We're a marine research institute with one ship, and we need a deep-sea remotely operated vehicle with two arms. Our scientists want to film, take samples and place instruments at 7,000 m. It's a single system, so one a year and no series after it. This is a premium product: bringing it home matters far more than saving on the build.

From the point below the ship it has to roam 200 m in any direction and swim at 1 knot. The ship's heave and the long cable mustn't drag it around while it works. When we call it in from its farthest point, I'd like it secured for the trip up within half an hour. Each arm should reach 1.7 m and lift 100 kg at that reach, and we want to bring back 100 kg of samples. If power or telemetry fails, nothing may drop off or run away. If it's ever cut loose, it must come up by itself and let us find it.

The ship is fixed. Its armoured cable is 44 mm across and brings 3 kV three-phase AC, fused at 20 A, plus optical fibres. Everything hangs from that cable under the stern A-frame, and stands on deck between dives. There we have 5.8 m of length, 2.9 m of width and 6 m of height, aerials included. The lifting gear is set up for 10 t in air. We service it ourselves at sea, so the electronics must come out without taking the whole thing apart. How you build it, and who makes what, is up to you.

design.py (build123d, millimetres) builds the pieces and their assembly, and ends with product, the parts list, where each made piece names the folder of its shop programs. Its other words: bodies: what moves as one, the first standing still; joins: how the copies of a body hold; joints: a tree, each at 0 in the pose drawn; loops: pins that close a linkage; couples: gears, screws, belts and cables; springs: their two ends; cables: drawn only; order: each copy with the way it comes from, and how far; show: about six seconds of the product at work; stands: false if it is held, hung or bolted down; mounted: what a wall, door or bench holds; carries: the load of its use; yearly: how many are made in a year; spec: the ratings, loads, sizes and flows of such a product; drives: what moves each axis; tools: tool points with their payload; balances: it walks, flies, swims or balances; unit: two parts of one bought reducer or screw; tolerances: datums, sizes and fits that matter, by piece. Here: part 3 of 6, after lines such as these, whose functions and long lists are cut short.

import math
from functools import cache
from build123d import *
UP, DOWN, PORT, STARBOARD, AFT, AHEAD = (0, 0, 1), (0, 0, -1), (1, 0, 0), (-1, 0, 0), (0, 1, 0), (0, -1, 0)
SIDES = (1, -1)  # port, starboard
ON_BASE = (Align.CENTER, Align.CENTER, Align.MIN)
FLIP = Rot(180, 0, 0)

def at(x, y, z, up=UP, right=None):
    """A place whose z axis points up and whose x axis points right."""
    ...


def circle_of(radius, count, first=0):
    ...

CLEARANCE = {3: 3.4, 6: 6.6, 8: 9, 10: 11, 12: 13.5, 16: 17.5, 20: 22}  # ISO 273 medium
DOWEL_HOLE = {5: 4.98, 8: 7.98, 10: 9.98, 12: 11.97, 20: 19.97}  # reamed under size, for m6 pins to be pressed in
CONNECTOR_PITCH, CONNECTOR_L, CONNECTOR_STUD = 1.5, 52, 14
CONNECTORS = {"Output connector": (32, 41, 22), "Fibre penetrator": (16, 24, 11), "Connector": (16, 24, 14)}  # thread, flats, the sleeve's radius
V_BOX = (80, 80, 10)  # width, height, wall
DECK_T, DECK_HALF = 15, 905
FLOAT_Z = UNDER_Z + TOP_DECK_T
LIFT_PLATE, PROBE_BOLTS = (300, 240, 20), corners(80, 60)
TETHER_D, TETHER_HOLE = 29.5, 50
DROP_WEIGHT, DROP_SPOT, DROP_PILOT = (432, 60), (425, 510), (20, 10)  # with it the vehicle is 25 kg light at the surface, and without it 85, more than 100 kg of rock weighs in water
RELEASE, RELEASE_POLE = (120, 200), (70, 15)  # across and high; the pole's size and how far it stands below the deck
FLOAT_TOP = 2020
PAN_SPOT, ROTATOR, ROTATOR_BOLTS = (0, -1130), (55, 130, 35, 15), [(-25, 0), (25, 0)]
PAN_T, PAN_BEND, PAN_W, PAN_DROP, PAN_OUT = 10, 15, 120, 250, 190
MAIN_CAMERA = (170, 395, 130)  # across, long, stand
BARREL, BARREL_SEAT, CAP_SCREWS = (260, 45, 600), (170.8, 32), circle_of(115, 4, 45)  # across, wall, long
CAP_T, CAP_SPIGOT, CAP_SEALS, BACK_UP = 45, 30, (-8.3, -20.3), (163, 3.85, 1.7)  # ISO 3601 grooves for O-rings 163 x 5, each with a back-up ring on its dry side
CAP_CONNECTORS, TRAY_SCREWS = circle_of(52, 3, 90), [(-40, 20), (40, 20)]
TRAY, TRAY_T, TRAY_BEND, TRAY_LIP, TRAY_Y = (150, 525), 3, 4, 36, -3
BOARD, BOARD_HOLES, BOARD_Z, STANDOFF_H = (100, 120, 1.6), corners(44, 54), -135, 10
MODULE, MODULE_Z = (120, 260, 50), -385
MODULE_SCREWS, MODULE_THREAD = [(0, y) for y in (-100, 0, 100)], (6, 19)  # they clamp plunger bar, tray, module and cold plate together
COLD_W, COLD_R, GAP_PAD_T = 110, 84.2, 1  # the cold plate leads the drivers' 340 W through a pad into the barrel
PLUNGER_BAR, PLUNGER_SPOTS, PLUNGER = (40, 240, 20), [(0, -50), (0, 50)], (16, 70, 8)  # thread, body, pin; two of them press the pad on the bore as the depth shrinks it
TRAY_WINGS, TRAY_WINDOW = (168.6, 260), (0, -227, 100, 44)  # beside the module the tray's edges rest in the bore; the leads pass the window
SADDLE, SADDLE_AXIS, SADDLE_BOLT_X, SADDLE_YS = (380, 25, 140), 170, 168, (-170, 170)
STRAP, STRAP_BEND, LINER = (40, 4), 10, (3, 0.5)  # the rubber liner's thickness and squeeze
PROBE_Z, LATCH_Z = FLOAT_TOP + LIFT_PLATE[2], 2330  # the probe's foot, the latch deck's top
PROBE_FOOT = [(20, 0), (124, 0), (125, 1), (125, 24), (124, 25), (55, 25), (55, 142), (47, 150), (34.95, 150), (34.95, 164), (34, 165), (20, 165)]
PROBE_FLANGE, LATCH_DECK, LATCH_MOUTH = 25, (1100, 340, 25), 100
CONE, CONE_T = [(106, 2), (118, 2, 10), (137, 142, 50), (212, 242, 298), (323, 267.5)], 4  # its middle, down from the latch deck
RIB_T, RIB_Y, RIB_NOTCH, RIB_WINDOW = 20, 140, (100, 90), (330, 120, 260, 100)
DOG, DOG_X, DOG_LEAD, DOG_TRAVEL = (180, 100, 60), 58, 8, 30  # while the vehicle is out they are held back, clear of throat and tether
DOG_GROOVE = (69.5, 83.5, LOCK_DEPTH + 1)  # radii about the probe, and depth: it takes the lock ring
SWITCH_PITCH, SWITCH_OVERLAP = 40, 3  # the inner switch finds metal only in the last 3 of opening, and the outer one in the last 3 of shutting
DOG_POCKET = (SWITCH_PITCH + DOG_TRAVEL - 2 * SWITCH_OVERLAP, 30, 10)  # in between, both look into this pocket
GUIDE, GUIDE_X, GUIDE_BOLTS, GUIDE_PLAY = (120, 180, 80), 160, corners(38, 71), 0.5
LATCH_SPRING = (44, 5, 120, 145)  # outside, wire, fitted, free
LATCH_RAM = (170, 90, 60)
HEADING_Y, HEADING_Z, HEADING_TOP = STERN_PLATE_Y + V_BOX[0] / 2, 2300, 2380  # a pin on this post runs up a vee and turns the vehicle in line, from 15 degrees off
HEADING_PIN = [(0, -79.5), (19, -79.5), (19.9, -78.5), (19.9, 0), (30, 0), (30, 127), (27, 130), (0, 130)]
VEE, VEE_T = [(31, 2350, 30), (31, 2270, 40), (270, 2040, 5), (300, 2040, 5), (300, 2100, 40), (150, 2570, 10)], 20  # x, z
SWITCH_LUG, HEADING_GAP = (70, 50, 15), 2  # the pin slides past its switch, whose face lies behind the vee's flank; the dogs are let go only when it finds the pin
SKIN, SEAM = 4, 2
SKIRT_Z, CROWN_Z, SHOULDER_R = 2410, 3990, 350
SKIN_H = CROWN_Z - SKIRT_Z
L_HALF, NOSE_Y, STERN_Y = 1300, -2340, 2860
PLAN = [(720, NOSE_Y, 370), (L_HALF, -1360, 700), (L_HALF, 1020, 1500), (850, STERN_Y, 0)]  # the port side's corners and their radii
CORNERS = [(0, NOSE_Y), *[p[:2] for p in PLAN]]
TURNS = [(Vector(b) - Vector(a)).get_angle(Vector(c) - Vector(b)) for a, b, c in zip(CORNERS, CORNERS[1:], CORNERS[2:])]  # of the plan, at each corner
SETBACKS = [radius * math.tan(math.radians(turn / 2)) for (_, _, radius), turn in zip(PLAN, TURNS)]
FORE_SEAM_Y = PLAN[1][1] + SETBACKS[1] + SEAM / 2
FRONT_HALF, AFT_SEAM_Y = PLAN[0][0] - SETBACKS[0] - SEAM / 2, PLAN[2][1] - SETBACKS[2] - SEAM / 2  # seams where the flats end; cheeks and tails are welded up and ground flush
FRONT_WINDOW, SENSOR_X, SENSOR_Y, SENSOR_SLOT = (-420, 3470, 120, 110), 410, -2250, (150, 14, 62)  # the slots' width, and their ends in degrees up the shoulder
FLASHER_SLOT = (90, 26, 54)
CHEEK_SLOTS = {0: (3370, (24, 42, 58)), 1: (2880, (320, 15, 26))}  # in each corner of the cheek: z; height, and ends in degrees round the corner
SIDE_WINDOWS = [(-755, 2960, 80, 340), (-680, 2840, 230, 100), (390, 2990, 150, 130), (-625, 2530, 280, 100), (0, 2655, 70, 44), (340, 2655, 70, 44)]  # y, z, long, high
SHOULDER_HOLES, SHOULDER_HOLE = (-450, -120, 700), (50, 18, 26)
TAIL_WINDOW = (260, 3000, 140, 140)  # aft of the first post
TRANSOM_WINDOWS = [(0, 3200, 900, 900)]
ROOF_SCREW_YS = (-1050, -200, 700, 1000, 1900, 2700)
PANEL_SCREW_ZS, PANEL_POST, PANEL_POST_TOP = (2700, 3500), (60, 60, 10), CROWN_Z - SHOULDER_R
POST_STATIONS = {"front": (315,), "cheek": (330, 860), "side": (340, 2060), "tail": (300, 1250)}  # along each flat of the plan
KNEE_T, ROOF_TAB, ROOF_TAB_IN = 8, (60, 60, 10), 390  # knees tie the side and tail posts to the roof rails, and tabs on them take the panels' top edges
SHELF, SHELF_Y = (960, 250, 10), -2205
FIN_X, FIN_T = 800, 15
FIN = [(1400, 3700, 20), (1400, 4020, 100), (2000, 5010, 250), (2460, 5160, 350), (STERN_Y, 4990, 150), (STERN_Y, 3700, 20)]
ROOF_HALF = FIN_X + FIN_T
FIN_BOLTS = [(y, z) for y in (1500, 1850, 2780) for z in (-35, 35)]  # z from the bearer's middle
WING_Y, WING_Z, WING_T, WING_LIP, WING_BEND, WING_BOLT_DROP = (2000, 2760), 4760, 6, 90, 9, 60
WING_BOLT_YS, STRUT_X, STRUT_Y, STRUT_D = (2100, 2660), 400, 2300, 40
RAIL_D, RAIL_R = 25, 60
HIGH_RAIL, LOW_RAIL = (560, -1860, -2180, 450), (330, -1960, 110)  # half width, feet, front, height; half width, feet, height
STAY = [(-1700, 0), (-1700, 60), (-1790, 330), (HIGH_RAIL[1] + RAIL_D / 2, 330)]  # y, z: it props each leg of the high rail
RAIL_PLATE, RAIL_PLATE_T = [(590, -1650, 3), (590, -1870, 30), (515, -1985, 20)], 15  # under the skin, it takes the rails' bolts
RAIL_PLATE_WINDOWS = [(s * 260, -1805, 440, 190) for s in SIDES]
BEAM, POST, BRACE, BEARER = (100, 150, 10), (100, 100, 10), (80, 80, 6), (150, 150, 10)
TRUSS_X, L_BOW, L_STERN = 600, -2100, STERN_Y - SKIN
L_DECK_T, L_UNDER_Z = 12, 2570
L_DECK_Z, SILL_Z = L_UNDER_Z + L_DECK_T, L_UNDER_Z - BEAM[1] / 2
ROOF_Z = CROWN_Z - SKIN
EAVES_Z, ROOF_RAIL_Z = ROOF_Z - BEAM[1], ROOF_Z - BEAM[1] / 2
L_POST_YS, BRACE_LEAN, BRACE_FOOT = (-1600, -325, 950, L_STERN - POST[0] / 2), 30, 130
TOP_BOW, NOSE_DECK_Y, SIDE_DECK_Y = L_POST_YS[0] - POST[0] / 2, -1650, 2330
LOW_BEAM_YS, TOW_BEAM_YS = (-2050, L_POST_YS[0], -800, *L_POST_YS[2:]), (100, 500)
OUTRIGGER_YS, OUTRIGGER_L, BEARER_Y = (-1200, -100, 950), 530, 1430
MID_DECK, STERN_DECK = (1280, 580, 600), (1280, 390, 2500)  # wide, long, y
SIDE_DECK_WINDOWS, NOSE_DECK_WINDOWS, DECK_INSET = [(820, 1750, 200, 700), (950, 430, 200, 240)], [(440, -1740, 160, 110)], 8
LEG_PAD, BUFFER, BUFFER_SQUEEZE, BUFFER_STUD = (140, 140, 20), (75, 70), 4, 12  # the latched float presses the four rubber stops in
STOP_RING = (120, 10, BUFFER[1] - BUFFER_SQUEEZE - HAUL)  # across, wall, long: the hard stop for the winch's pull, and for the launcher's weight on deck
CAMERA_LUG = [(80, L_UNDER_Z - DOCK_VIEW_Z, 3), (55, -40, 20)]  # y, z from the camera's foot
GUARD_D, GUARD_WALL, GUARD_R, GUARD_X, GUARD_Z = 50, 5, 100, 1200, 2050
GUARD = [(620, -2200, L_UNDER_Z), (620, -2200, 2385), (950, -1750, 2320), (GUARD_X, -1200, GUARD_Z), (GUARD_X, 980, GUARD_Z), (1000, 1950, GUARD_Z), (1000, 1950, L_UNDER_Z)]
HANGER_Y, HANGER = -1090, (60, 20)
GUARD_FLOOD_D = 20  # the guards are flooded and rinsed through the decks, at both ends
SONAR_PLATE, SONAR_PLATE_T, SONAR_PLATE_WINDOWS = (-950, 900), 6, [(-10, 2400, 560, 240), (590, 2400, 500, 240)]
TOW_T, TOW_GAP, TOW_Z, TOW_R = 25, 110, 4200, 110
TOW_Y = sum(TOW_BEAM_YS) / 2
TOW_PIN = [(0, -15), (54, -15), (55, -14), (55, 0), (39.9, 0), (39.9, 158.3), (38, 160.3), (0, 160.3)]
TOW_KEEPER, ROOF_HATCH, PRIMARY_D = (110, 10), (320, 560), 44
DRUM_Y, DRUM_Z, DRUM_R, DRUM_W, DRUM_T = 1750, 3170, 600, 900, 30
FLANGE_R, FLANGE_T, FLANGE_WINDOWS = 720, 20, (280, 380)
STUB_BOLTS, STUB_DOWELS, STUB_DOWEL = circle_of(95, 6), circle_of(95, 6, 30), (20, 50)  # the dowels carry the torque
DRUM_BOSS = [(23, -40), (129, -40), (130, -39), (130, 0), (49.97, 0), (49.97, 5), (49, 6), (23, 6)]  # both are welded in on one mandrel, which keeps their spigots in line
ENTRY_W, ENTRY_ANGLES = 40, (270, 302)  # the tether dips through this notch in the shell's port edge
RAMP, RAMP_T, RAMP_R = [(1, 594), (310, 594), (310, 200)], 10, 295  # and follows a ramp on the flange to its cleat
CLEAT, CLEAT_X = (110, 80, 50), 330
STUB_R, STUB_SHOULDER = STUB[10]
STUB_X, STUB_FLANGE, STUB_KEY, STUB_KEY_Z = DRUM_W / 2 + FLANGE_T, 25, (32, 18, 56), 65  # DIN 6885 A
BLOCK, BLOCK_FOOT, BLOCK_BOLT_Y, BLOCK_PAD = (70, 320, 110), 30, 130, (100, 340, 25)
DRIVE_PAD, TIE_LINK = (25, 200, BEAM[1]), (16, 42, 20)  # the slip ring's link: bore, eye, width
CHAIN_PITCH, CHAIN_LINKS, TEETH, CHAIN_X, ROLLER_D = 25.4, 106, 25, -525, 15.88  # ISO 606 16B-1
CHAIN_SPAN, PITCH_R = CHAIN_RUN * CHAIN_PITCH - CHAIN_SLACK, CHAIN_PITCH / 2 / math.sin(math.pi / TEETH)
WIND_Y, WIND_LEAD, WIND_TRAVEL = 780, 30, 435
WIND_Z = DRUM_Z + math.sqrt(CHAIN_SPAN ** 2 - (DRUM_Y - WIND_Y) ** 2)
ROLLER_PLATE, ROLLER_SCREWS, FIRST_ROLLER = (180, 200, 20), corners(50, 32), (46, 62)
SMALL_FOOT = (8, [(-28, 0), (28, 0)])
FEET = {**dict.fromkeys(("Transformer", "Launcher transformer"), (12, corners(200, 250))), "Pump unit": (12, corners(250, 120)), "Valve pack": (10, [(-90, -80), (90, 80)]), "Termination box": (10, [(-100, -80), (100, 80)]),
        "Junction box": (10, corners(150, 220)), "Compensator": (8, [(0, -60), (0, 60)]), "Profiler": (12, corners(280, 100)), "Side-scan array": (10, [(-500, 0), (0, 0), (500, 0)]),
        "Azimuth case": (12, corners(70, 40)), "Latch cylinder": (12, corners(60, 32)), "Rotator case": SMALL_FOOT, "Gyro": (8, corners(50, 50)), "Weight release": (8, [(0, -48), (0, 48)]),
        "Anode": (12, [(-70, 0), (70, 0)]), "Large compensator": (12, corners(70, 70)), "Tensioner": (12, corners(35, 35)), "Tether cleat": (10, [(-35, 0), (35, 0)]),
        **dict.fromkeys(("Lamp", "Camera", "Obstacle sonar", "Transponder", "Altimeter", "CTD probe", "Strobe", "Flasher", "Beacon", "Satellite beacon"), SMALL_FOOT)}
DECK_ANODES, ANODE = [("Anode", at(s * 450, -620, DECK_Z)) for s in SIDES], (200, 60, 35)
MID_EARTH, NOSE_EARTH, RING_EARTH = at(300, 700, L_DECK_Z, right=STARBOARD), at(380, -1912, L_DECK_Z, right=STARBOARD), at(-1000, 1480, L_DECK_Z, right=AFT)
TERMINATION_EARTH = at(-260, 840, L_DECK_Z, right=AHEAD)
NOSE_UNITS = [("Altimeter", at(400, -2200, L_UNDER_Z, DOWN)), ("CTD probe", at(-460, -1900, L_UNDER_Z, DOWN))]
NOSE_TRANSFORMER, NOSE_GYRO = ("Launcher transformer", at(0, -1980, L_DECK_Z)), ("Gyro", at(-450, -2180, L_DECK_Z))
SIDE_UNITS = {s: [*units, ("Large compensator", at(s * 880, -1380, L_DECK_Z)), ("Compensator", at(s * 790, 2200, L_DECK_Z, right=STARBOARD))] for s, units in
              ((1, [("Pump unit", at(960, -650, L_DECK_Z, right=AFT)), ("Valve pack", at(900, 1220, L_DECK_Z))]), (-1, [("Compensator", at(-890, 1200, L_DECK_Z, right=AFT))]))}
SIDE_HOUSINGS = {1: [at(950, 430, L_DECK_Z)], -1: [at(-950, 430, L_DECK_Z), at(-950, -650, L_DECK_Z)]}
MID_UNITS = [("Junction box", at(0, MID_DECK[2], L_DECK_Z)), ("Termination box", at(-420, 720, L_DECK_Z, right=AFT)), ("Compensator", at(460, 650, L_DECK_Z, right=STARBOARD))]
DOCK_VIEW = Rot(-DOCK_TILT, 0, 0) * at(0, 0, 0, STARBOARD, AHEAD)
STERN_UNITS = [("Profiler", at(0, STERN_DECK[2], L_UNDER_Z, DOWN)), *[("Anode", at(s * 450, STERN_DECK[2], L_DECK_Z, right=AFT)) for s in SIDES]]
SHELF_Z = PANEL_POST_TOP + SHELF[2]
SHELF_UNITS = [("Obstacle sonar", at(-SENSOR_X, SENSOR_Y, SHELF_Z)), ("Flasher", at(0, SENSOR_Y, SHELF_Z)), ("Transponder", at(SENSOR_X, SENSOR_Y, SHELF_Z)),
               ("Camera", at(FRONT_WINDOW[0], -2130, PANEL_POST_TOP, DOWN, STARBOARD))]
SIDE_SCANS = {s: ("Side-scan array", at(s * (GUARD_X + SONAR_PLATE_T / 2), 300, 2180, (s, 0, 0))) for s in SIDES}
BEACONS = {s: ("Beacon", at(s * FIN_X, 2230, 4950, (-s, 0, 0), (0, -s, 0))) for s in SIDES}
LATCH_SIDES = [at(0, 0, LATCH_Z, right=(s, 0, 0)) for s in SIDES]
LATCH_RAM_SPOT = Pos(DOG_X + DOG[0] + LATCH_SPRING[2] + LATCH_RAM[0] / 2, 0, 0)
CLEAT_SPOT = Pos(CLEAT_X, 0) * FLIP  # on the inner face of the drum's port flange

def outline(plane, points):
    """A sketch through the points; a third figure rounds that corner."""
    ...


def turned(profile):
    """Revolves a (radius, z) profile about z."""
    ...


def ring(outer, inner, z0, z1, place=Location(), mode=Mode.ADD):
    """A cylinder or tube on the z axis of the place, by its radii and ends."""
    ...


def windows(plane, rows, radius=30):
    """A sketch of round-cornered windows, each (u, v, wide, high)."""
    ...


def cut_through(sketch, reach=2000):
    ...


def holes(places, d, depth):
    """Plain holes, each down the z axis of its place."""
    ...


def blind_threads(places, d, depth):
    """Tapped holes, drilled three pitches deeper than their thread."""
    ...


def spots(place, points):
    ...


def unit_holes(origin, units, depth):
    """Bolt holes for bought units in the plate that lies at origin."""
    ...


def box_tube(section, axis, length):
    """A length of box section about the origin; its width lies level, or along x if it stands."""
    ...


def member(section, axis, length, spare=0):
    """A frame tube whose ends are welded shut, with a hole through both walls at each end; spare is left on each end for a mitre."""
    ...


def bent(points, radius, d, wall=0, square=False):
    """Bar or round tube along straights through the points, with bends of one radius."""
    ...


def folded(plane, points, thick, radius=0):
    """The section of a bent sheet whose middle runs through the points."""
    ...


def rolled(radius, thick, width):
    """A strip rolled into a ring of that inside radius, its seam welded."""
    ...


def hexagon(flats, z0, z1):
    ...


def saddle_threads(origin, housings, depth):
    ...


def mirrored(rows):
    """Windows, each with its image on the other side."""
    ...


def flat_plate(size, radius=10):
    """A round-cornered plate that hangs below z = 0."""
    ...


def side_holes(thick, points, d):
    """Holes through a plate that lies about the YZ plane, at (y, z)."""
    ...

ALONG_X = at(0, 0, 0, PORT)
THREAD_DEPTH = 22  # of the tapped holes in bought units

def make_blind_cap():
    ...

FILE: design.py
def make_connector_cap():
    with BuildPart() as cap:
        add(make_blind_cap())
        for spot, (thread, _, _) in zip(CAP_CONNECTORS, CONNECTORS.values()):
            holes([Pos(*spot, CAP_T)], thread, THREAD_DEPTH)
            holes([Pos(*spot, CAP_T)], thread - CONNECTOR_PITCH, CAP_T + CAP_SPIGOT)
        blind_threads([Pos(x, y, -CAP_SPIGOT) * FLIP for x, y in TRAY_SCREWS], 6, 15)
    return cap.part


TRAY_FOLD = [(TRAY_Y - TRAY_T / 2, -TRAY[1]), (TRAY_Y - TRAY_T / 2, -TRAY_T / 2), (TRAY_Y + TRAY_LIP, -TRAY_T / 2)]
BOARD_SPOT, MODULE_SPOT = at(0, TRAY_Y, BOARD_Z, AFT), at(0, TRAY_Y - TRAY_T, MODULE_Z, AHEAD)
BAR_SPOT, COLD_Y = at(0, TRAY_Y, MODULE_Z, AFT), TRAY_Y - TRAY_T - MODULE[2]


def make_tray():
    with BuildPart() as tray:
        extrude(folded(Plane.YZ, TRAY_FOLD, TRAY_T, TRAY_BEND), TRAY[0] / 2, both=True)
        extrude(windows(Plane.XZ.offset(-TRAY_Y), [(0, MODULE_Z, *TRAY_WINGS)], 10), TRAY_T)
        cut_through(windows(Plane.XZ, [TRAY_WINDOW], 15))
        holes(spots(Location(), TRAY_SCREWS), CLEARANCE[6], TRAY_T)
        holes(spots(BOARD_SPOT, BOARD_HOLES), 3, TRAY_T)
        holes(spots(BAR_SPOT, MODULE_SCREWS), CLEARANCE[6], TRAY_T)
    return tray.part


def make_cold_plate():
    """It lies about the barrel's axis, as does its pad."""
    with BuildPart() as plate:
        with BuildSketch():
            Circle(COLD_R)
            with Locations((0, COLD_Y)):
                Rectangle(COLD_W, COLD_R, align=(Align.CENTER, Align.MAX), mode=Mode.INTERSECT)
        extrude(amount=MODULE[1] / 2, both=True)
        blind_threads(spots(at(0, COLD_Y, 0, AFT), MODULE_SCREWS), *MODULE_THREAD)
    return plate.part


def make_gap_pad():
    with BuildPart() as pad:
        with BuildSketch():
            Circle(COLD_R + GAP_PAD_T)
            Circle(COLD_R, mode=Mode.SUBTRACT)
            Rectangle(COLD_W, 2 * COLD_R, align=(Align.CENTER, Align.MAX), mode=Mode.INTERSECT)
        extrude(amount=MODULE[1] / 2, both=True)
    return pad.part


def make_plunger_bar():
    top = Pos(0, 0, PLUNGER_BAR[2])
    with BuildPart() as bar:
        Box(*PLUNGER_BAR, align=ON_BASE)
        holes(spots(top, MODULE_SCREWS), CLEARANCE[6], PLUNGER_BAR[2])
        holes(spots(top, PLUNGER_SPOTS), PLUNGER[0], PLUNGER_BAR[2])
    return bar.part


def make_spring_plunger():
    """With its pin pressed in as far as the bore does it."""
    (thread, body, pin), tip = PLUNGER, BARREL[0] / 2 - BARREL[1] - TRAY_Y
    return turned_piece([(0, 0), (thread / 2, 0), (thread / 2, body), (pin / 2, body), (pin / 2, tip, pin / 2 - 0.5), (0, tip)])


def make_switch_board():
    with BuildPart() as board:
        extrude(windows(Plane.XY, [(0, 0, *BOARD[:2])], 3), BOARD[2])
        holes(spots(Pos(0, 0, BOARD[2]), BOARD_HOLES), 3.2, BOARD[2])
    return board.part


def make_saddle():
    wide, thick, high = SADDLE
    with BuildPart() as saddle:
        extrude(windows(Plane.XZ, [(0, high / 2, wide, high)], 5), thick / 2, both=True)
        ring(BARREL[0] / 2, 0, -thick, thick, at(0, 0, SADDLE_AXIS, AFT), Mode.SUBTRACT)
        holes([Pos(s * SADDLE_BOLT_X, 0, high) for s in SIDES], CLEARANCE[10], high)
    return saddle.part


LINER_R = BARREL[0] / 2 - LINER[1]
STRAP_R, STRAP_Z = LINER_R + LINER[0] + STRAP[1] / 2, SADDLE[2] + STRAP[1] / 2


def strap_line():
    with BuildLine(mode=Mode.PRIVATE) as middle:
        for s in SIDES:
            FilletPolyline((s * SADDLE[0] / 2, STRAP_Z), (s * STRAP_R, STRAP_Z), (s * STRAP_R, SADDLE_AXIS), radius=STRAP_BEND)
        CenterArc((0, SADDLE_AXIS), STRAP_R, 0, 180)
    return middle.wire()


def make_strap():
    wide, thick = STRAP
    with BuildPart() as strap:
        with BuildSketch(Plane.XZ):
            trace(strap_line(), line_width=thick)
        extrude(amount=wide / 2, both=True)
        holes([Pos(s * SADDLE_BOLT_X, 0, STRAP_Z + thick / 2) for s in SIDES], CLEARANCE[10], thick)
    return strap.part


def make_strap_liner():
    with BuildPart() as liner:
        ring(LINER_R + LINER[0], LINER_R, -STRAP[0] / 2, STRAP[0] / 2, at(0, 0, 0, AFT))
        split(bisect_by=Plane.XY)
    return liner.part


# ======== Probe and heading pin ========
def make_probe_foot():
    with BuildPart() as foot:
        turned(PROBE_FOOT)
        holes(spots(Pos(0, 0, PROBE_FLANGE), PROBE_BOLTS), CLEARANCE[20], PROBE_FLANGE)
    return foot.part


HEADING_MID, HEADING_BORE = (FLOAT_Z + HEADING_TOP) / 2, 40


def make_heading_post():
    with BuildPart() as post:
        add(member(V_BOX, "Z", HEADING_TOP - FLOAT_Z))
        holes([at(0, V_BOX[1] / 2, HEADING_Z - HEADING_MID, AFT)], HEADING_BORE, V_BOX[1])
    return post.part


def make_heading_pin():
    with BuildPart() as pin:
        turned(HEADING_PIN)
        blind_threads([Pos(0, 0, HEADING_PIN[0][1]) * FLIP], 20, 40)
    return pin.part


# ======== Bought units ========
def foot_threads(name):
    thread, feet = FEET[name]
    holes([Pos(*p) * FLIP for p in feet], thread, THREAD_DEPTH)


def oil_case(name, size, ribs=0):
    """An oil-filled box with a lid flange, and cooling ribs along its sides."""
    wide, long, high = size
    with BuildPart() as case:
        extrude(windows(Plane.XY, [(0, 0, wide - 30, long - 30)], 20), high)
        extrude(windows(Plane.XY.offset(high - 30), [(0, 0, wide, long)], 25), 20)
        if ribs:
            with Locations((0, 0, 30)):
                with GridLocations(0, (long - 100) / ribs, 1, ribs):
                    Box(wide, 12, high - 60, align=ON_BASE)
        foot_threads(name)
    return case.part


UNIT_SIZE = {"Transformer": (560, 640, 520), "Launcher transformer": (560, 640, 350), "Valve pack": (260, 240, 220), "Termination box": (300, 230, 300), "Junction box": (420, 560, 120), "Profiler": (700, 300, 300)}


def make_oil_case(name):
    return oil_case(name, UNIT_SIZE[name], ribs=8 * name.lower().endswith("transformer"))


def make_electronics_module():
    with BuildPart() as module:
        Box(*MODULE, align=ON_BASE)
        holes(spots(Pos(0, 0, MODULE[2]), MODULE_SCREWS), CLEARANCE[6], MODULE[2])
    return module.part


PUMP_AXIS = 190


def make_pump_unit():
    with BuildPart() as unit:
        axis = Pos(0, 0, PUMP_AXIS) * ALONG_X
        for radius, z0, z1 in ((150, -370, 120), (165, 100, 130), (100, 130, 310), (60, 310, 380)):  # motor, bell, pump, valve cap
            ring(radius, 0, z0, z1, axis)
        with GridLocations(500, 0, 2, 1):
            Box(60, 300, PUMP_AXIS - 60, align=ON_BASE)
        foot_threads("Pump unit")
    return unit.part


def make_compensator():
    with BuildPart() as compensator:
        axis = at(0, 0, 95, AFT)
        for radius, z0, z1 in ((70, -200, 200), (78, -215, -190), (78, 60, 85), (25, 200, 230)):
            ring(radius, 0, z0, z1, axis)
        Box(50, 170, 40, align=ON_BASE)
        foot_threads("Compensator")
    return compensator.part


def make_large_compensator():
    with BuildPart() as compensator:
        for radius, z0, z1 in ((130, 0, 30), (120, 0, 330), (130, 300, 340), (90, 340, 530), (15, 530, 560)):  # foot, oil chamber, clamp ring, spring case, level rod
            ring(radius, 0, z0, z1)
        foot_threads("Large compensator")
    return compensator.part


def make_side_scan_array():
    with BuildPart() as array:
        extrude(windows(Plane.XY, [(0, 0, 1200, 130)], 60), 70)
        fillet(array.edges().group_by(Axis.Z)[-1], 20)
        foot_threads("Side-scan array")
    return array.part


STAND = (76, 36)

def looking_barrel(size):
    """The barrel of a lamp or camera, with its bezel, band and connector; it looks along -y."""
    across, long, stand = size
    for radius, z0, z1 in ((across / 2 - 8, -long / 2, long / 2), (across / 2, long / 2 - 35, long / 2), (across / 2 - 3, -25, 25), (14, -long / 2 - 30, 0)):
        ring(radius, 0, z0, z1, at(0, 0, stand, AHEAD))


def make_looking_unit(name, size):
    with BuildPart() as unit:
        looking_barrel(size)
        Box(*STAND, size[2], align=ON_BASE)
        foot_threads(name)
    return unit.part


def make_main_camera():
    with BuildPart() as camera:
        looking_barrel(MAIN_CAMERA)
        turned([(0, 0), (ROTATOR[2], 0), (ROTATOR[2], PAN_T), (12, PAN_T), (12, MAIN_CAMERA[2]), (0, MAIN_CAMERA[2])])
        holes(spots(Pos(0, 0, PAN_T), ROTATOR_BOLTS), CLEARANCE[8], PAN_T)
    return camera.part


def make_port(size):
    """The domed glass of a lamp or camera."""
    radius = size[0] / 2 - 14
    with BuildPart() as glass:
        turned([(0, 0), (radius, 0), (radius, 0.6 * radius + 1, 0.6 * radius), (0, 0.6 * radius + 1)])
    return glass.part


UPRIGHT = {"Obstacle sonar": (110, 610, 200), "Transponder": (120, 390, 90), "Altimeter": (90, 400, 50), "CTD probe": (80, 420, 120), "Strobe": (90, 160, 70),
           "Flasher": (76, 310, 70), "Gyro": (180, 260, 40), "Satellite beacon": (76, 310, 70), "Weight release": (*RELEASE, 40)}  # across, high, head
WHIP = (10, 190)  # the satellite beacon's aerial


def make_upright_unit(name):
    across, high, head = UPRIGHT[name]
    r, neck = across / 2, high - head
    with BuildPart() as unit:
        turned([(0, 0), (r, 0), (r, 30), (r - 8, 34), (r - 8, neck - 24), (r, neck - 20), (r, neck), (r - 4, neck), (r - 4, high, 20), (0, high)])
        foot_threads(name)
    return unit.part


def make_satellite_beacon():
    high = UPRIGHT["Satellite beacon"][1]
    with BuildPart() as beacon:
        add(make_upright_unit("Satellite beacon"))
        ring(WHIP[0] / 2, 0, high, high + WHIP[1])
    return beacon.part


POLE_FACE = -DECK_T - RELEASE_POLE[1]


def make_weight_release():
    with BuildPart() as release:
        add(make_upright_unit("Weight release"))
        ring(RELEASE_POLE[0] / 2, 0, POLE_FACE, 0)
        ring(DROP_PILOT[0] / 2, 0, POLE_FACE - DROP_PILOT[1], POLE_FACE)
    return release.part


def make_anode():
    with BuildPart() as anode:
        extrude(windows(Plane.XY, [(0, 0, *ANODE[:2])], 20), ANODE[2], taper=8)
        foot_threads("Anode")
    return anode.part


def make_beacon():
    with BuildPart() as beacon:
        axis = at(0, 0, 50, AFT)
        ring(30, 0, -130, 130, axis)
        ring(7, 0, 130, 450, axis)  # its whip
        Box(*STAND, 40, align=ON_BASE)
        foot_threads("Beacon")
    return beacon.part


# ======== Launcher's fairing ========
FLATS = dict(zip(POST_STATIONS, zip(CORNERS, CORNERS[1:])))
TAPER = (PLAN[2][0] - PLAN[3][0]) / (PLAN[3][1] - PLAN[2][1])
PLAN_RUN_OUT = (PLAN[3][0] - 200 * TAPER, STERN_Y + 200)
FRONT_SHOULDER = at(0, NOSE_Y + SHOULDER_R, PANEL_POST_TOP, STARBOARD, AHEAD)  # z along a shoulder's axis, x level and outward
SIDE_SHOULDER = at(L_HALF - SHOULDER_R, 0, PANEL_POST_TOP, AHEAD, PORT)


def post_places(flat, side):
    """Where the panel posts touch a flat of the fairing: on its outside, z outward and y up."""
    start, end = map(Vector, FLATS[flat])
    way = (end - start).normalized()
    return [at(side * p.X, p.Y, 0, (side * way.Y, -way.X, 0), (way.X, side * way.Y, 0)) for p in (start + way * along for along in POST_STATIONS[flat])]


def panel_seats(flat, sides=(1,)):
    return [place * Pos(0, z) for side in sides for place in post_places(flat, side) for z in PANEL_SCREW_ZS]


def tab_seats(flat, side=1):
    """Where a side or tail panel's top edge is screwed to a knee; the aft knee lies under the fin, and has no tab."""
    posts = post_places(flat, side)[:1 if flat == "tail" else 2]
    return [place * at(0, CROWN_Z, -ROOF_TAB_IN, AFT) for place in posts]


def half_plan(inset):
    """The port half of the fairing in plan, run on past the stern and the middle."""
    with BuildSketch() as plan:
        add(outline(Plane.XY, [(-100, NOSE_Y), *PLAN[:3], PLAN_RUN_OUT, (-100, PLAN_RUN_OUT[1])]))
        if inset:
            offset(amount=-inset, kind=Kind.INTERSECTION)
    return plan.sketch


@cache
def hull(inset):
    """The fairing's port half as a solid, so far under its outside."""
    with BuildPart() as body:
        extrude(Pos(0, 0, SKIRT_Z - inset) * half_plan(inset), SKIN_H)
        fillet(body.edges().group_by(Axis.Z)[-1].sort_by(Axis.X)[-1], SHOULDER_R - inset)
    return body.part


def shoulder_slot(shoulder, along, size, radius=SHOULDER_R):
    """A round-cornered slot that was cut in the flat and rolled with the sheet."""
    wide, first, last = size
    with BuildPart() as slot:
        with BuildSketch(Plane.XZ.rotated((0, 0, first))):
            with Locations((radius, along)):
                Rectangle(5 * SKIN, wide)
        revolve(axis=Axis.Z, revolution_arc=last - first)
        fillet(slot.edges().sort_by(SortBy.LENGTH)[:4], min(SLOT_R, wide / 2 - 1))
    add(shoulder * slot.part, mode=Mode.SUBTRACT)


def handed(side):
    if side < 0:
        mirror(about=Plane.YZ, mode=Mode.REPLACE)


SLOT_R = 20
FRONT_EDGE, SIDE_EDGE = FRONT_HALF - SEAM / 2, ROOF_HALF + SEAM / 2
FRONT_FOLD = [(NOSE_Y + SKIN / 2, SKIRT_Z), (NOSE_Y + SKIN / 2, CROWN_Z - SKIN / 2), (FORE_SEAM_Y - SEAM / 2, CROWN_Z - SKIN / 2)]
SIDE_FOLD = [(L_HALF - SKIN / 2, SKIRT_Z), (L_HALF - SKIN / 2, CROWN_Z - SKIN / 2), (SIDE_EDGE, CROWN_Z - SKIN / 2)]
CHEEK_BOUNDS, TAIL_BOUNDS = (FRONT_HALF + SEAM / 2, NOSE_Y - SEAM, FORE_SEAM_Y - SEAM / 2), (SIDE_EDGE, AFT_SEAM_Y + SEAM / 2, STERN_Y - 1)  # outboard of x, between two y
SIDE_Y = (FORE_SEAM_Y + SEAM / 2, AFT_SEAM_Y - SEAM / 2)
HIGH_FEET, LOW_FEET = [[Pos(s * rail[0], rail[1], CROWN_Z) for s in SIDES] for rail in (HIGH_RAIL, LOW_RAIL)]
STAY_FEET = [Pos(s * HIGH_RAIL[0], STAY[0][0], CROWN_Z) for s in SIDES]
WINDOW_R = 20


def corner_place(k):
    """The axis of a corner of the plan, at the shoulder's height, with x toward the corner's start."""
    way = (Vector(CORNERS[k + 1]) - Vector(CORNERS[k])).normalized()
    out = Vector(way.Y, -way.X)
    centre = Vector(CORNERS[k + 1]) - way * SETBACKS[k] - out * PLAN[k][2]
    return at(centre.X, centre.Y, PANEL_POST_TOP, UP, out)


def wall_line(flat):
    """The middle of the cheek's or the tail's upright wall, in plan."""
    middle = half_plan(SKIN / 2).wire()
    ends = {"cheek": (corner_place(0) * Pos(PLAN[0][2], 0), corner_place(1) * Rot(0, 0, TURNS[1]) * Pos(PLAN[1][2], 0)), "tail": (corner_place(2) * Pos(PLAN[2][2], 0), Pos(CORNERS[-1]))}[flat]
    return middle.trim(*[middle.param_at_point(middle.closest_points(Vector(end.position.X, end.position.Y))[0]) for end in ends])


def panel_wall(flat):
    with BuildSketch(Plane.XY.offset(SKIRT_Z)) as section:
        trace(wall_line(flat), line_width=SKIN)
    extrude(section.sketch, PANEL_POST_TOP - SKIRT_Z, dir=UP)
    holes(panel_seats(flat), CLEARANCE[10], SKIN)


def make_front_panel():
    x, z, wide, high = FRONT_WINDOW
    with BuildPart() as panel:
        extrude(folded(Plane.YZ, FRONT_FOLD, SKIN, SHOULDER_R - SKIN), FRONT_EDGE, both=True)
        cut_through(windows(Plane.XZ.offset(-NOSE_Y), [(x, z, wide, high)], WINDOW_R), 2 * SKIN)
        for s in SIDES:
            shoulder_slot(FRONT_SHOULDER, s * SENSOR_X, SENSOR_SLOT)
        shoulder_slot(FRONT_SHOULDER, 0, FLASHER_SLOT)
        holes(panel_seats("front", SIDES), CLEARANCE[10], SKIN)
        holes(LOW_FEET, CLEARANCE[12], SKIN)
    return panel.part


def make_cheek_panel(side):
    with BuildPart() as panel:
        panel_wall("cheek")
        for k, (z, size) in CHEEK_SLOTS.items():
            shoulder_slot(corner_place(k), z - PANEL_POST_TOP, size, PLAN[k][2])
        handed(side)
    return panel.part


def corner_section(k, inset):
    """A quarter circle of the shoulder, so far under its outside."""
    with BuildSketch(Plane.XZ) as section:
        with Locations((PLAN[k][2] - SHOULDER_R, 0)):
            Circle(SHOULDER_R - inset)
            Rectangle(SHOULDER_R, SHOULDER_R, align=Align.MIN, mode=Mode.INTERSECT)
    return section.sketch


def make_shoulder_corner(k):
    """Where the fairing curves both ways; it lies even about x, and serves on both sides."""
    with BuildPart() as corner:
        revolve(Rot(0, 0, -TURNS[k] / 2) * (corner_section(k, 0) - corner_section(k, SKIN)), Axis.Z, TURNS[k])
    return corner.part


def make_panel_top(flat, side):
    """The straight shoulder over the cheek's or the tail's flat, with its share of the roof."""
    x0, y0, y1 = {"cheek": CHEEK_BOUNDS, "tail": TAIL_BOUNDS}[flat]
    bounds = Solid.make_box(L_HALF, y1 - y0, SKIN_H, Plane((x0, y0, PANEL_POST_TOP)))
    faces = hull(SKIN).faces()
    shoulder = faces.filter_by(GeomType.CYLINDER).sort_by_distance((post_places(flat, 1)[0] * Pos(0, CROWN_Z)).position)[0]
    with BuildPart() as top:
        for face in (shoulder, faces.sort_by(Axis.Z)[-1]):
            thicken(face & bounds, SKIN)
        if flat == "cheek":
            holes([HIGH_FEET[0], STAY_FEET[0]], CLEARANCE[12], SKIN)
        else:
            holes(tab_seats(flat), CLEARANCE[10], SKIN)
        handed(side)
    return top.part


def make_side_panel(side):
    with BuildPart() as panel:
        extrude(folded(Plane.XZ.offset(-SIDE_Y[1]), SIDE_FOLD, SKIN, SHOULDER_R - SKIN), SIDE_Y[1] - SIDE_Y[0])
        cut_through(windows(Plane.YZ, SIDE_WINDOWS, WINDOW_R))
        for y in SHOULDER_HOLES:
            shoulder_slot(SIDE_SHOULDER, -y, SHOULDER_HOLE)
        holes(panel_seats("side") + tab_seats("side"), CLEARANCE[10], SKIN)
        handed(side)
    return panel.part


def make_tail_panel(side):
    with BuildPart() as panel:
        panel_wall("tail")
        cut_through(windows(Plane(post_places("tail", 1)[0]), [TAIL_WINDOW], WINDOW_R), 2 * SKIN)
        handed(side)
    return panel.part


def both_sides(points):
    return points + [(-u, *rest) for u, *rest in points[::-1]]


def roof_seats(y0, y1):
    return [Pos(s * TRUSS_X, y, CROWN_Z) for s in SIDES for y in ROOF_SCREW_YS if y0 < y < y1]


STRUT_FEET = [Pos(s * STRUT_X, STRUT_Y, CROWN_Z) for s in SIDES]
TRANSOM_SEATS = [at(s * TRUSS_X, STERN_Y, z, AFT) for s in SIDES for z in PANEL_SCREW_ZS]


def make_fore_roof():
    edge = ROOF_HALF - SEAM / 2
    with BuildPart() as roof:
        extrude(outline(Plane.XY.offset(ROOF_Z), both_sides([(edge, y, 3) for y in SIDE_Y])), SKIN)
        cut_through(windows(Plane.XY.offset(ROOF_Z), [(0, TOW_Y, *ROOF_HATCH)], 100))
        holes(roof_seats(*SIDE_Y), CLEARANCE[10], SKIN)
    return roof.part


def make_aft_roof():
    edge, between, step = ROOF_HALF - SEAM / 2, FIN_X - SEAM / 2, FIN[0][0] - SEAM
    with BuildPart() as roof:
        extrude(outline(Plane.XY.offset(ROOF_Z), both_sides([(edge, TAIL_BOUNDS[1], 3), (edge, step, 3), (between, step, 3), (between, STERN_Y, 3)])), SKIN)
        holes(roof_seats(AFT_SEAM_Y, STERN_Y), CLEARANCE[10], SKIN)
        holes(STRUT_FEET, CLEARANCE[12], SKIN)
    return roof.part


def make_transom():
    edge, between, step = PLAN[3][0] - SKIN - SEAM, FIN_X - SEAM / 2, FIN[0][1] - SEAM
    side = [(edge, SKIRT_Z, 3), (edge, PANEL_POST_TOP, 200), (edge - 6, step, 3), (between, step, 3), (between, ROOF_Z - SEAM, 3)]
    with BuildPart() as transom:
        extrude(outline(Plane.XZ.offset(-STERN_Y), both_sides(side)), SKIN)
        cut_through(windows(Plane.XZ.offset(-STERN_Y), TRANSOM_WINDOWS, 150))
        holes(TRANSOM_SEATS, CLEARANCE[10], SKIN)
    return transom.part


WING_BOLTS = [(y, WING_Z - WING_BOLT_DROP) for y in WING_BOLT_YS]
WING_FOLD = both_sides([(FIN_X - WING_T / 2, WING_Z - WING_LIP), (FIN_X - WING_T / 2, WING_Z - WING_T / 2)])
STRUT_L = WING_Z - WING_T - CROWN_Z


def make_fin():
    with BuildPart() as fin:
        extrude(outline(Plane.YZ, FIN), FIN_T / 2, both=True)
        side_holes(FIN_T, [*[(y, ROOF_RAIL_Z + z) for y, z in FIN_BOLTS], *WING_BOLTS], CLEARANCE[10])
        unit_holes(Pos(-FIN_X - FIN_T / 2, 0, 0), [BEACONS[-1]], FIN_T)
    return fin.part


def make_stabiliser():
    with BuildPart() as wing:
        extrude(folded(Plane.XZ.offset(-WING_Y[1]), WING_FOLD, WING_T, WING_BEND), WING_Y[1] - WING_Y[0])
        side_holes(2 * FIN_X, WING_BOLTS, CLEARANCE[10])
        holes([foot * Pos(0, 0, STRUT_L + WING_T) for foot in STRUT_FEET], CLEARANCE[12], WING_T)
    return wing.part


def tapped_bar(d, length, thread):
    with BuildPart() as bar:
        ring(d / 2, 0, 0, length)
        blind_threads([FLIP, Pos(0, 0, length)], thread, 2.5 * thread)
    return bar.part


def make_strut():
    return tapped_bar(STRUT_D, STRUT_L, 12)


HIGH_RAIL_PATH = both_sides([(HIGH_RAIL[0], HIGH_RAIL[1], 0), (HIGH_RAIL[0], HIGH_RAIL[1], HIGH_RAIL[3]), (HIGH_RAIL[0], HIGH_RAIL[2], HIGH_RAIL[3])])
LOW_RAIL_PATH = both_sides([(*LOW_RAIL[:2], 0), LOW_RAIL])
RAIL_THREAD = (12, 25)


def make_hand_rail(path):
    with BuildPart() as rail:
        add(bent(path, RAIL_R, RAIL_D))
        blind_threads([Pos(*p) * FLIP for p in (path[0], path[-1])], *RAIL_THREAD)
    return rail.part


STAY_PATH, STAY_R = [(0, y, z) for y, z in STAY], 50


def make_rail_stay():
    with BuildPart() as stay:
        add(bent(STAY_PATH, STAY_R, RAIL_D))
        blind_threads([Pos(*STAY_PATH[0]) * FLIP], *RAIL_THREAD)
    return stay.part


def make_rail_plate():
    with BuildPart() as plate:
        extrude(outline(Plane.XY, both_sides(RAIL_PLATE)), -RAIL_PLATE_T)
        cut_through(windows(Plane.XY, RAIL_PLATE_WINDOWS))
        holes([Pos(0, 0, -CROWN_Z) * foot for foot in HIGH_FEET + STAY_FEET + LOW_FEET], CLEARANCE[12], RAIL_PLATE_T)
    return plate.part


# ======== Launcher's frame ========
POST_L, PANEL_POST_Z = EAVES_Z - L_UNDER_Z, (L_DECK_Z + PANEL_POST_TOP) / 2
SILL_Y, ROOF_RAIL_Y, BEARER_MID = (L_BOW + L_STERN) / 2, (TOP_BOW + L_STERN) / 2, (BEARER_Y + L_STERN) / 2
DRUM_BEAM_Y, OUTBOARD_X = sum(L_POST_YS[2:]) / 2, TRUSS_X + BEAM[0] / 2
BRACE_L, LEG_L = POST_L / math.cos(math.radians(BRACE_LEAN)), L_UNDER_Z - BEAM[1] - LEG_PAD[2] - BUFFER[1] + BUFFER_SQUEEZE - FLOAT_TOP


def make_sill():
    with BuildPart() as sill:
        box_tube(BEAM, "Y", L_STERN - L_BOW)
    return sill.part


def make_roof_rail():
    with BuildPart() as rail:
        box_tube(BEAM, "Y", L_STERN - TOP_BOW)
        holes([Pos(0, y - ROOF_RAIL_Y, BEAM[1] / 2) for y in ROOF_SCREW_YS], 10, BEAM[2])
    return rail.part


def make_launcher_post():
    return member(POST, "Z", POST_L)


def make_stern_post():
    with BuildPart() as post:
        add(make_launcher_post())
        holes([at(0, POST[1] / 2, z - L_UNDER_Z - POST_L / 2, AFT) for z in PANEL_SCREW_ZS], 10, POST[2])
    return post.part


def make_brace():
    with BuildPart() as brace:
        add(member(BRACE, "Z", BRACE_L, BRACE[0]))
        Box(POST_L, 2 * BRACE_L, POST_L, rotation=(BRACE_LEAN, 0, 0), mode=Mode.INTERSECT)  # mitred to sill and roof rail
    return brace.part


def make_launcher_beam():
    return member(BEAM, "X", 2 * TRUSS_X - BEAM[0])


def make_roller_beam():
    with BuildPart() as beam:
        add(make_launcher_beam())
        holes(spots(Pos(0, 0, -BEAM[1] / 2) * FLIP, ROLLER_SCREWS), 10, BEAM[2])
    return beam.part


def make_outrigger():
    with BuildPart() as beam:
        box_tube(BEAM, "X", OUTRIGGER_L)
    return beam.part


def make_dock_leg():
    return member(BRACE, "Z", LEG_L)


def make_leg_pad():
    with BuildPart() as pad:
        flat_plate(LEG_PAD)
        Hole(BUFFER_STUD / 2)
    return pad.part


def make_stop_ring():
    across, wall, long = STOP_RING
    with BuildPart() as stop:
        ring(across / 2, across / 2 - wall, -long, 0)
    return stop.part


def make_drum_beam():
    return member(BEAM, "Y", L_POST_YS[3] - L_POST_YS[2] - POST[1])


def make_drive_pad(tapped=()):
    thick, long, high = DRIVE_PAD
    with BuildPart() as pad:
        extrude(windows(Plane.YZ, [(0, 0, long, high)], 10), thick / 2, both=True)
        if tapped:
            side_holes(thick, tapped, TIE_LINK[0])
    return pad.part


def make_link_pad():
    return make_drive_pad([(0, 0)])


def make_block_pad():
    with BuildPart() as pad:
        flat_plate(BLOCK_PAD)
        holes([Pos(0, s * BLOCK_BOLT_Y) for s in SIDES], 20, BLOCK_PAD[2])
    return pad.part


def make_fin_bearer():
    with BuildPart() as bearer:
        box_tube(BEARER, "Y", L_STERN - BEARER_Y)
        holes([at(BEARER[0] / 2, y - BEARER_MID, z, PORT) for y, z in FIN_BOLTS], 10, BEARER[2])
    return bearer.part


def make_panel_post():
    with BuildPart() as post:
        add(member(PANEL_POST, "Y", PANEL_POST_TOP - L_DECK_Z))
        holes([Pos(0, z - PANEL_POST_Z, PANEL_POST[1] / 2) for z in PANEL_SCREW_ZS], 10, PANEL_POST[2])
    return post.part


def make_knee(points):
    with BuildPart() as knee:
        extrude(outline(Plane.XY, points), KNEE_T / 2, both=True)
    return knee.part


def make_roof_tab():
    with BuildPart() as tab:
        flat_plate(ROOF_TAB, 3)
        holes([Location()], 10, ROOF_TAB[2])
    return tab.part


def deck_between(x0, y0, y1, rows):
    """The port part of a deck that follows the fairing's plan."""
    with BuildSketch() as plan:
        add(half_plan(DECK_INSET))
        with Locations((x0, y0)):
            Rectangle(L_HALF, y1 - y0, align=Align.MIN, mode=Mode.INTERSECT)
        add(windows(Plane.XY, rows), mode=Mode.SUBTRACT)
        with Locations(GUARD[0][:2], GUARD[-1][:2]):
            Circle(GUARD_FLOOD_D / 2, mode=Mode.SUBTRACT)
    extrude(plan.sketch, -L_DECK_T)


L_DECK = Pos(0, 0, L_DECK_Z)


def deck_holes(origin, units):
    """Bolt holes for units that stand on a launcher deck or hang from it."""
    unit_holes(origin, units, L_DECK_T)


def make_nose_deck():
    with BuildPart() as deck:
        deck_between(0, NOSE_Y, NOSE_DECK_Y, NOSE_DECK_WINDOWS)
        mirror(about=Plane.YZ)
        deck_holes(L_DECK, [*NOSE_UNITS, NOSE_TRANSFORMER, NOSE_GYRO])
        holes([L_DECK.inverse() * NOSE_EARTH], 10, L_DECK_T)
    return deck.part


def make_side_deck(side):
    with BuildPart() as deck:
        deck_between(OUTBOARD_X, NOSE_DECK_Y, SIDE_DECK_Y, SIDE_DECK_WINDOWS)
        handed(side)
        deck_holes(L_DECK, SIDE_UNITS[side])
        saddle_threads(L_DECK, SIDE_HOUSINGS[side], L_DECK_T)
        if side < 0:
            holes([L_DECK.inverse() * RING_EARTH], 10, L_DECK_T)
    return deck.part


def cross_deck(size, units, *earths):
    origin = Pos(0, size[2], L_DECK_Z)
    with BuildPart() as deck:
        flat_plate((*size[:2], L_DECK_T))
        deck_holes(origin, units)
        for spot in earths:
            holes([origin.inverse() * spot], 10, L_DECK_T)
    return deck.part


def make_mid_deck():
    return cross_deck(MID_DECK, MID_UNITS, MID_EARTH, TERMINATION_EARTH)


def make_camera_lug():
    with BuildPart() as lug:
        extrude(outline(Plane.YZ, both_sides(CAMERA_LUG)), L_DECK_T, dir=PORT)
        holes(spots(DOCK_VIEW, SMALL_FOOT[1]), CLEARANCE[8], L_DECK_T)
    return lug.part


def make_stern_deck():
    return cross_deck(STERN_DECK, STERN_UNITS)


def make_bow_shelf():
    with BuildPart() as shelf:
        flat_plate(SHELF)
        unit_holes(Pos(0, SHELF_Y, SHELF_Z), SHELF_UNITS, SHELF[2])
    return shelf.part


def guard_path(side):
    return [(side * x, y, z) for x, y, z in GUARD]


def make_guard(side):
    return bent(guard_path(side), GUARD_R, GUARD_D, GUARD_WALL)


GUARD_TOP = GUARD_Z + GUARD_D / 2


def make_hanger():
    with BuildPart() as hanger:
        Box(HANGER[1], HANGER[0], L_UNDER_Z - GUARD_TOP, align=ON_BASE)
    return hanger.part


def make_sonar_plate():
    y0, y1 = SONAR_PLATE
    with BuildPart() as plate:
        extrude(windows(Plane.YZ, [((y0 + y1) / 2, (GUARD_TOP + L_UNDER_Z) / 2, y1 - y0, L_UNDER_Z - GUARD_TOP)], 10), SONAR_PLATE_T / 2, both=True)
        cut_through(windows(Plane.YZ, SONAR_PLATE_WINDOWS))
        unit_holes(Pos(GUARD_X, 0, 0), [SIDE_SCANS[1]], SONAR_PLATE_T)
    return plate.part


def make_bump_stop():
    with BuildPart() as stop:
        turned([(0, -BUFFER[1]), (BUFFER[0] / 2, -BUFFER[1], 5), (BUFFER[0] / 2, 0), (BUFFER_STUD / 2, 0), (BUFFER_STUD / 2, LEG_PAD[2]), (0, LEG_PAD[2])])
    return stop.part


# ======== Tow point ========
TOW_GRIP = TOW_GAP + 2 * TOW_T
KEEPER_BOLTS = [(0, -20), (0, 20)]


def make_tow_cheek():
    half = (TOW_BEAM_YS[1] - TOW_BEAM_YS[0] + BEAM[0]) / 2
    with BuildPart() as cheek:
        extrude(outline(Plane.YZ, both_sides([(half, ROOF_Z - TOW_Z, 3), (TOW_R, TOW_R, 100)])), TOW_T / 2, both=True)
        side_holes(TOW_T, [(0, 0)], 80.5)
    return cheek.part


def make_tow_pin():
    with BuildPart() as pin:
        turned(TOW_PIN)
        blind_threads(spots(Pos(0, 0, TOW_PIN[-1][1]), KEEPER_BOLTS), 10, 25)
    return pin.part


def make_tow_keeper():
    with BuildPart() as keeper:
        ring(TOW_KEEPER[0] / 2, 0, 0, TOW_KEEPER[1])
        holes(spots(Pos(0, 0, TOW_KEEPER[1]), KEEPER_BOLTS), CLEARANCE[10], TOW_KEEPER[1])
    return keeper.part


TERMINATION = [(0, 130), (70, 130), (75, 135), (75, 200), (50, 420), (46, 420), (PRIMARY_D / 2 + 6, 700), (0, 700)]  # potted socket and bend limiter


def make_termination():
    with BuildPart() as socket:
        turned(TERMINATION)
        ring(85, 0, 0.5 - TOW_GAP / 2, TOW_GAP / 2 - 0.5, ALONG_X)
        Box(TOW_GAP - 1, 80, TERMINATION[0][1], align=ON_BASE)
        side_holes(TOW_GAP, [(0, 0)], 80)
    return socket.part


# ======== Latch ========
LATCH_RAM_Z, LATCH_ROD = DOG[2] / 2, (16, 20)  # the rod's thread and its length
SWITCH_THREAD, SWITCH_NOSE = (18, 1), 18
SWITCH_SPOTS = [(s * SWITCH_PITCH / 2, 0) for s in SIDES]  # shut and open, in the guide
POCKET_X = GUIDE_X - DOG_X - DOG_TRAVEL / 2
GUIDE_SEATS = spots(Pos(GUIDE_X, 0, GUIDE[2]), GUIDE_BOLTS)


def make_latch_deck():
    with BuildPart() as deck:
        flat_plate(LATCH_DECK)
        Hole(LATCH_MOUTH)
        for side in LATCH_SIDES:
            holes(spots(Pos(0, 0, -LATCH_Z) * side * Pos(GUIDE_X, 0), GUIDE_BOLTS), 12, LATCH_DECK[2])
            unit_holes(Pos(0, 0, LATCH_Z), [("Latch cylinder", side * LATCH_RAM_SPOT)], LATCH_DECK[2])
    return deck.part


def make_latch_rib():
    inside, under, top = TRUSS_X - BEAM[0] / 2, L_UNDER_Z - BEAM[1] - LATCH_Z, L_UNDER_Z - LATCH_Z
    side = [(LATCH_DECK[0] / 2 - 10, 0, 3), (OUTBOARD_X - 10, under, 3), (inside, under, 3), (inside, top, 3), (RIB_NOTCH[0] / 2, top, 3), (RIB_NOTCH[0] / 2, top - RIB_NOTCH[1], 30)]
    with BuildPart() as rib:
        extrude(outline(Plane.XZ, both_sides(side)), RIB_T / 2, both=True)
        cut_through(windows(Plane.XZ, mirrored([RIB_WINDOW]), 60))
    return rib.part


def make_dock_cone():
    with BuildPart() as cone:
        revolve(folded(Plane.XZ, CONE, CONE_T), Axis.Z)
    return cone.part


def make_heading_vee():
    with BuildPart() as vee:
        extrude(outline(Plane.XZ, both_sides(VEE)), VEE_T / 2, both=True)
    return vee.part


def make_switch_lug():
    with BuildPart() as lug:
        flat_plate(SWITCH_LUG, 5)
        Hole(SWITCH_THREAD[0] / 2)
    return lug.part


def make_latch_dog():
    """Its nose lies at x = 0; the probe's cone pushes it back by the chamfer."""
    inner, outer, deep = DOG_GROOVE
    with BuildPart() as dog:
        Box(*DOG, align=(Align.MIN, Align.CENTER, Align.MIN))
        chamfer(dog.edges().group_by(Axis.X)[0].sort_by(Axis.Z)[0], DOG_LEAD)
        blind_threads([at(DOG[0], 0, LATCH_RAM_Z, PORT)], LATCH_ROD[0], LATCH_ROD[1] + 5)
        ring(outer, inner, -deep, 0, Pos(-DOG_X, 0, DOG[2]), Mode.SUBTRACT)
        extrude(windows(Plane.XY.offset(DOG[2]), [(POCKET_X, 0, *DOG_POCKET[:2])], 8), -DOG_POCKET[2], mode=Mode.SUBTRACT)
    return dog.part


def make_dog_guide():
    with BuildPart() as guide:
        Box(*GUIDE, align=ON_BASE)
        Box(GUIDE[0], DOG[1] + 2 * GUIDE_PLAY, DOG[2] + GUIDE_PLAY, align=ON_BASE, mode=Mode.SUBTRACT)
        holes(spots(Pos(0, 0, GUIDE[2]), GUIDE_BOLTS), CLEARANCE[12], GUIDE[2])
        holes(spots(Pos(0, 0, GUIDE[2]), SWITCH_SPOTS), SWITCH_THREAD[0], GUIDE[2])
    return guide.part


def make_spring(sizes):
    outside, wire, fitted, _ = sizes
    return rolled(outside / 2 - wire, wire, fitted)


LATCH_PISTON = (-20, 0)  # along x from the cylinder's middle, with the latch shut

def make_latch_cylinder():
    axis = Pos(0, 0, LATCH_RAM_Z) * ALONG_X
    with BuildPart() as case:
        Box(*LATCH_RAM, align=ON_BASE)
        ring(20, 0, LATCH_PISTON[0], LATCH_PISTON[1] + DOG_TRAVEL, axis, Mode.SUBTRACT)
        ring(10.05, 0, -LATCH_RAM[0], LATCH_PISTON[0], axis, Mode.SUBTRACT)
        foot_threads("Latch cylinder")
    return case.part


LATCH_ROD_END = -LATCH_RAM[0] / 2 - LATCH_SPRING[2]


def make_latch_rod():
    with BuildPart() as rod:
        ring(19.95, 0, *LATCH_PISTON)
        ring(10, 0, LATCH_ROD_END, LATCH_PISTON[0])
        ring(LATCH_ROD[0] / 2, 0, LATCH_ROD_END - LATCH_ROD[1], LATCH_ROD_END)
    return rod.part


def make_proximity_switch():
    with BuildPart() as switch:
        turned([(0, -SWITCH_NOSE), (9, -SWITCH_NOSE), (9, 40), (6, 44), (6, 70), (0, 70)])
        add(hexagon(24, 0, 4))
    return switch.part


# ======== Tether winch ========
WIND_SLOPE = math.degrees(math.atan2(WIND_Z - DRUM_Z, DRUM_Y - WIND_Y))
CHAIN_FRAME = at(0, DRUM_Y, DRUM_Z, STARBOARD, AHEAD) * Rot(0, 0, WIND_SLOPE)  # z to starboard, x toward the lead screw
DRUM_FRAME, SCREW_FRAME = CHAIN_FRAME * Rot(0, 0, 90), CHAIN_FRAME * Pos(CHAIN_SPAN, 0) * Rot(0, 0, 90 - 180 / TEETH)
HUB_Z = (STUB_X + STUB_SHOULDER, TRUSS_X - BLOCK[0] / 2 - 0.2)  # a hub fills the room between shoulder and bearing
CHAIN_INNER, CHAIN_OUTER, CHAIN_PIN, CHAIN_PLATE_H, TOOTH_T = (17.02, 25.45), (25.55, 31.75), (8.28, 36.1), 21.08, 16.2  # ISO 606 16B-1


def make_drum_shell():
    first, last = ENTRY_ANGLES
    with BuildPart() as shell:
        add(rolled(DRUM_R - DRUM_T, DRUM_T, DRUM_W))
        with BuildSketch(Plane.XZ.rotated((0, 0, first))):
            Rectangle(2 * DRUM_R, ENTRY_W, align=Align.MIN)
        revolve(axis=Axis.Z, revolution_arc=last - first, mode=Mode.SUBTRACT)
    return shell.part


def spoked_disc(radius, thick, bore, window, circle):
    """A disc with six round windows."""
    ring(radius, bore, 0, thick)
    holes(spots(Pos(0, 0, thick), circle_of(circle, 6, 30)), window, thick)


def make_drum_flange():
    with BuildPart() as flange:
        spoked_disc(FLANGE_R, FLANGE_T, DRUM_BOSS[3][0] + 0.1, *FLANGE_WINDOWS)
        unit_holes(Location(), [("Tether cleat", CLEAT_SPOT)], FLANGE_T)
    return flange.part


def make_drum_boss():
    deep = -DRUM_BOSS[0][1]
    with BuildPart() as boss:
        turned(DRUM_BOSS)
        holes(spots(Location(), STUB_BOLTS), 16, deep)
        holes(spots(Location(), STUB_DOWELS), DOWEL_HOLE[STUB_DOWEL[0]], deep)
    return boss.part


def make_entry_ramp():
    with BuildPart() as ramp:
        extrude(folded(Plane.XY, RAMP, RAMP_T, RAMP_R), ENTRY_W, dir=DOWN)
    return ramp.part


def make_tether_cleat():
    with BuildPart() as cleat:
        extrude(windows(Plane.XY, [(0, 0, *CLEAT[:2])], 8), CLEAT[2])
        ring(TETHER_D / 2, 0, -CLEAT[1], CLEAT[1], at(0, 0, ENTRY_W / 2, AFT), Mode.SUBTRACT)
        foot_threads("Tether cleat")
    return cleat.part
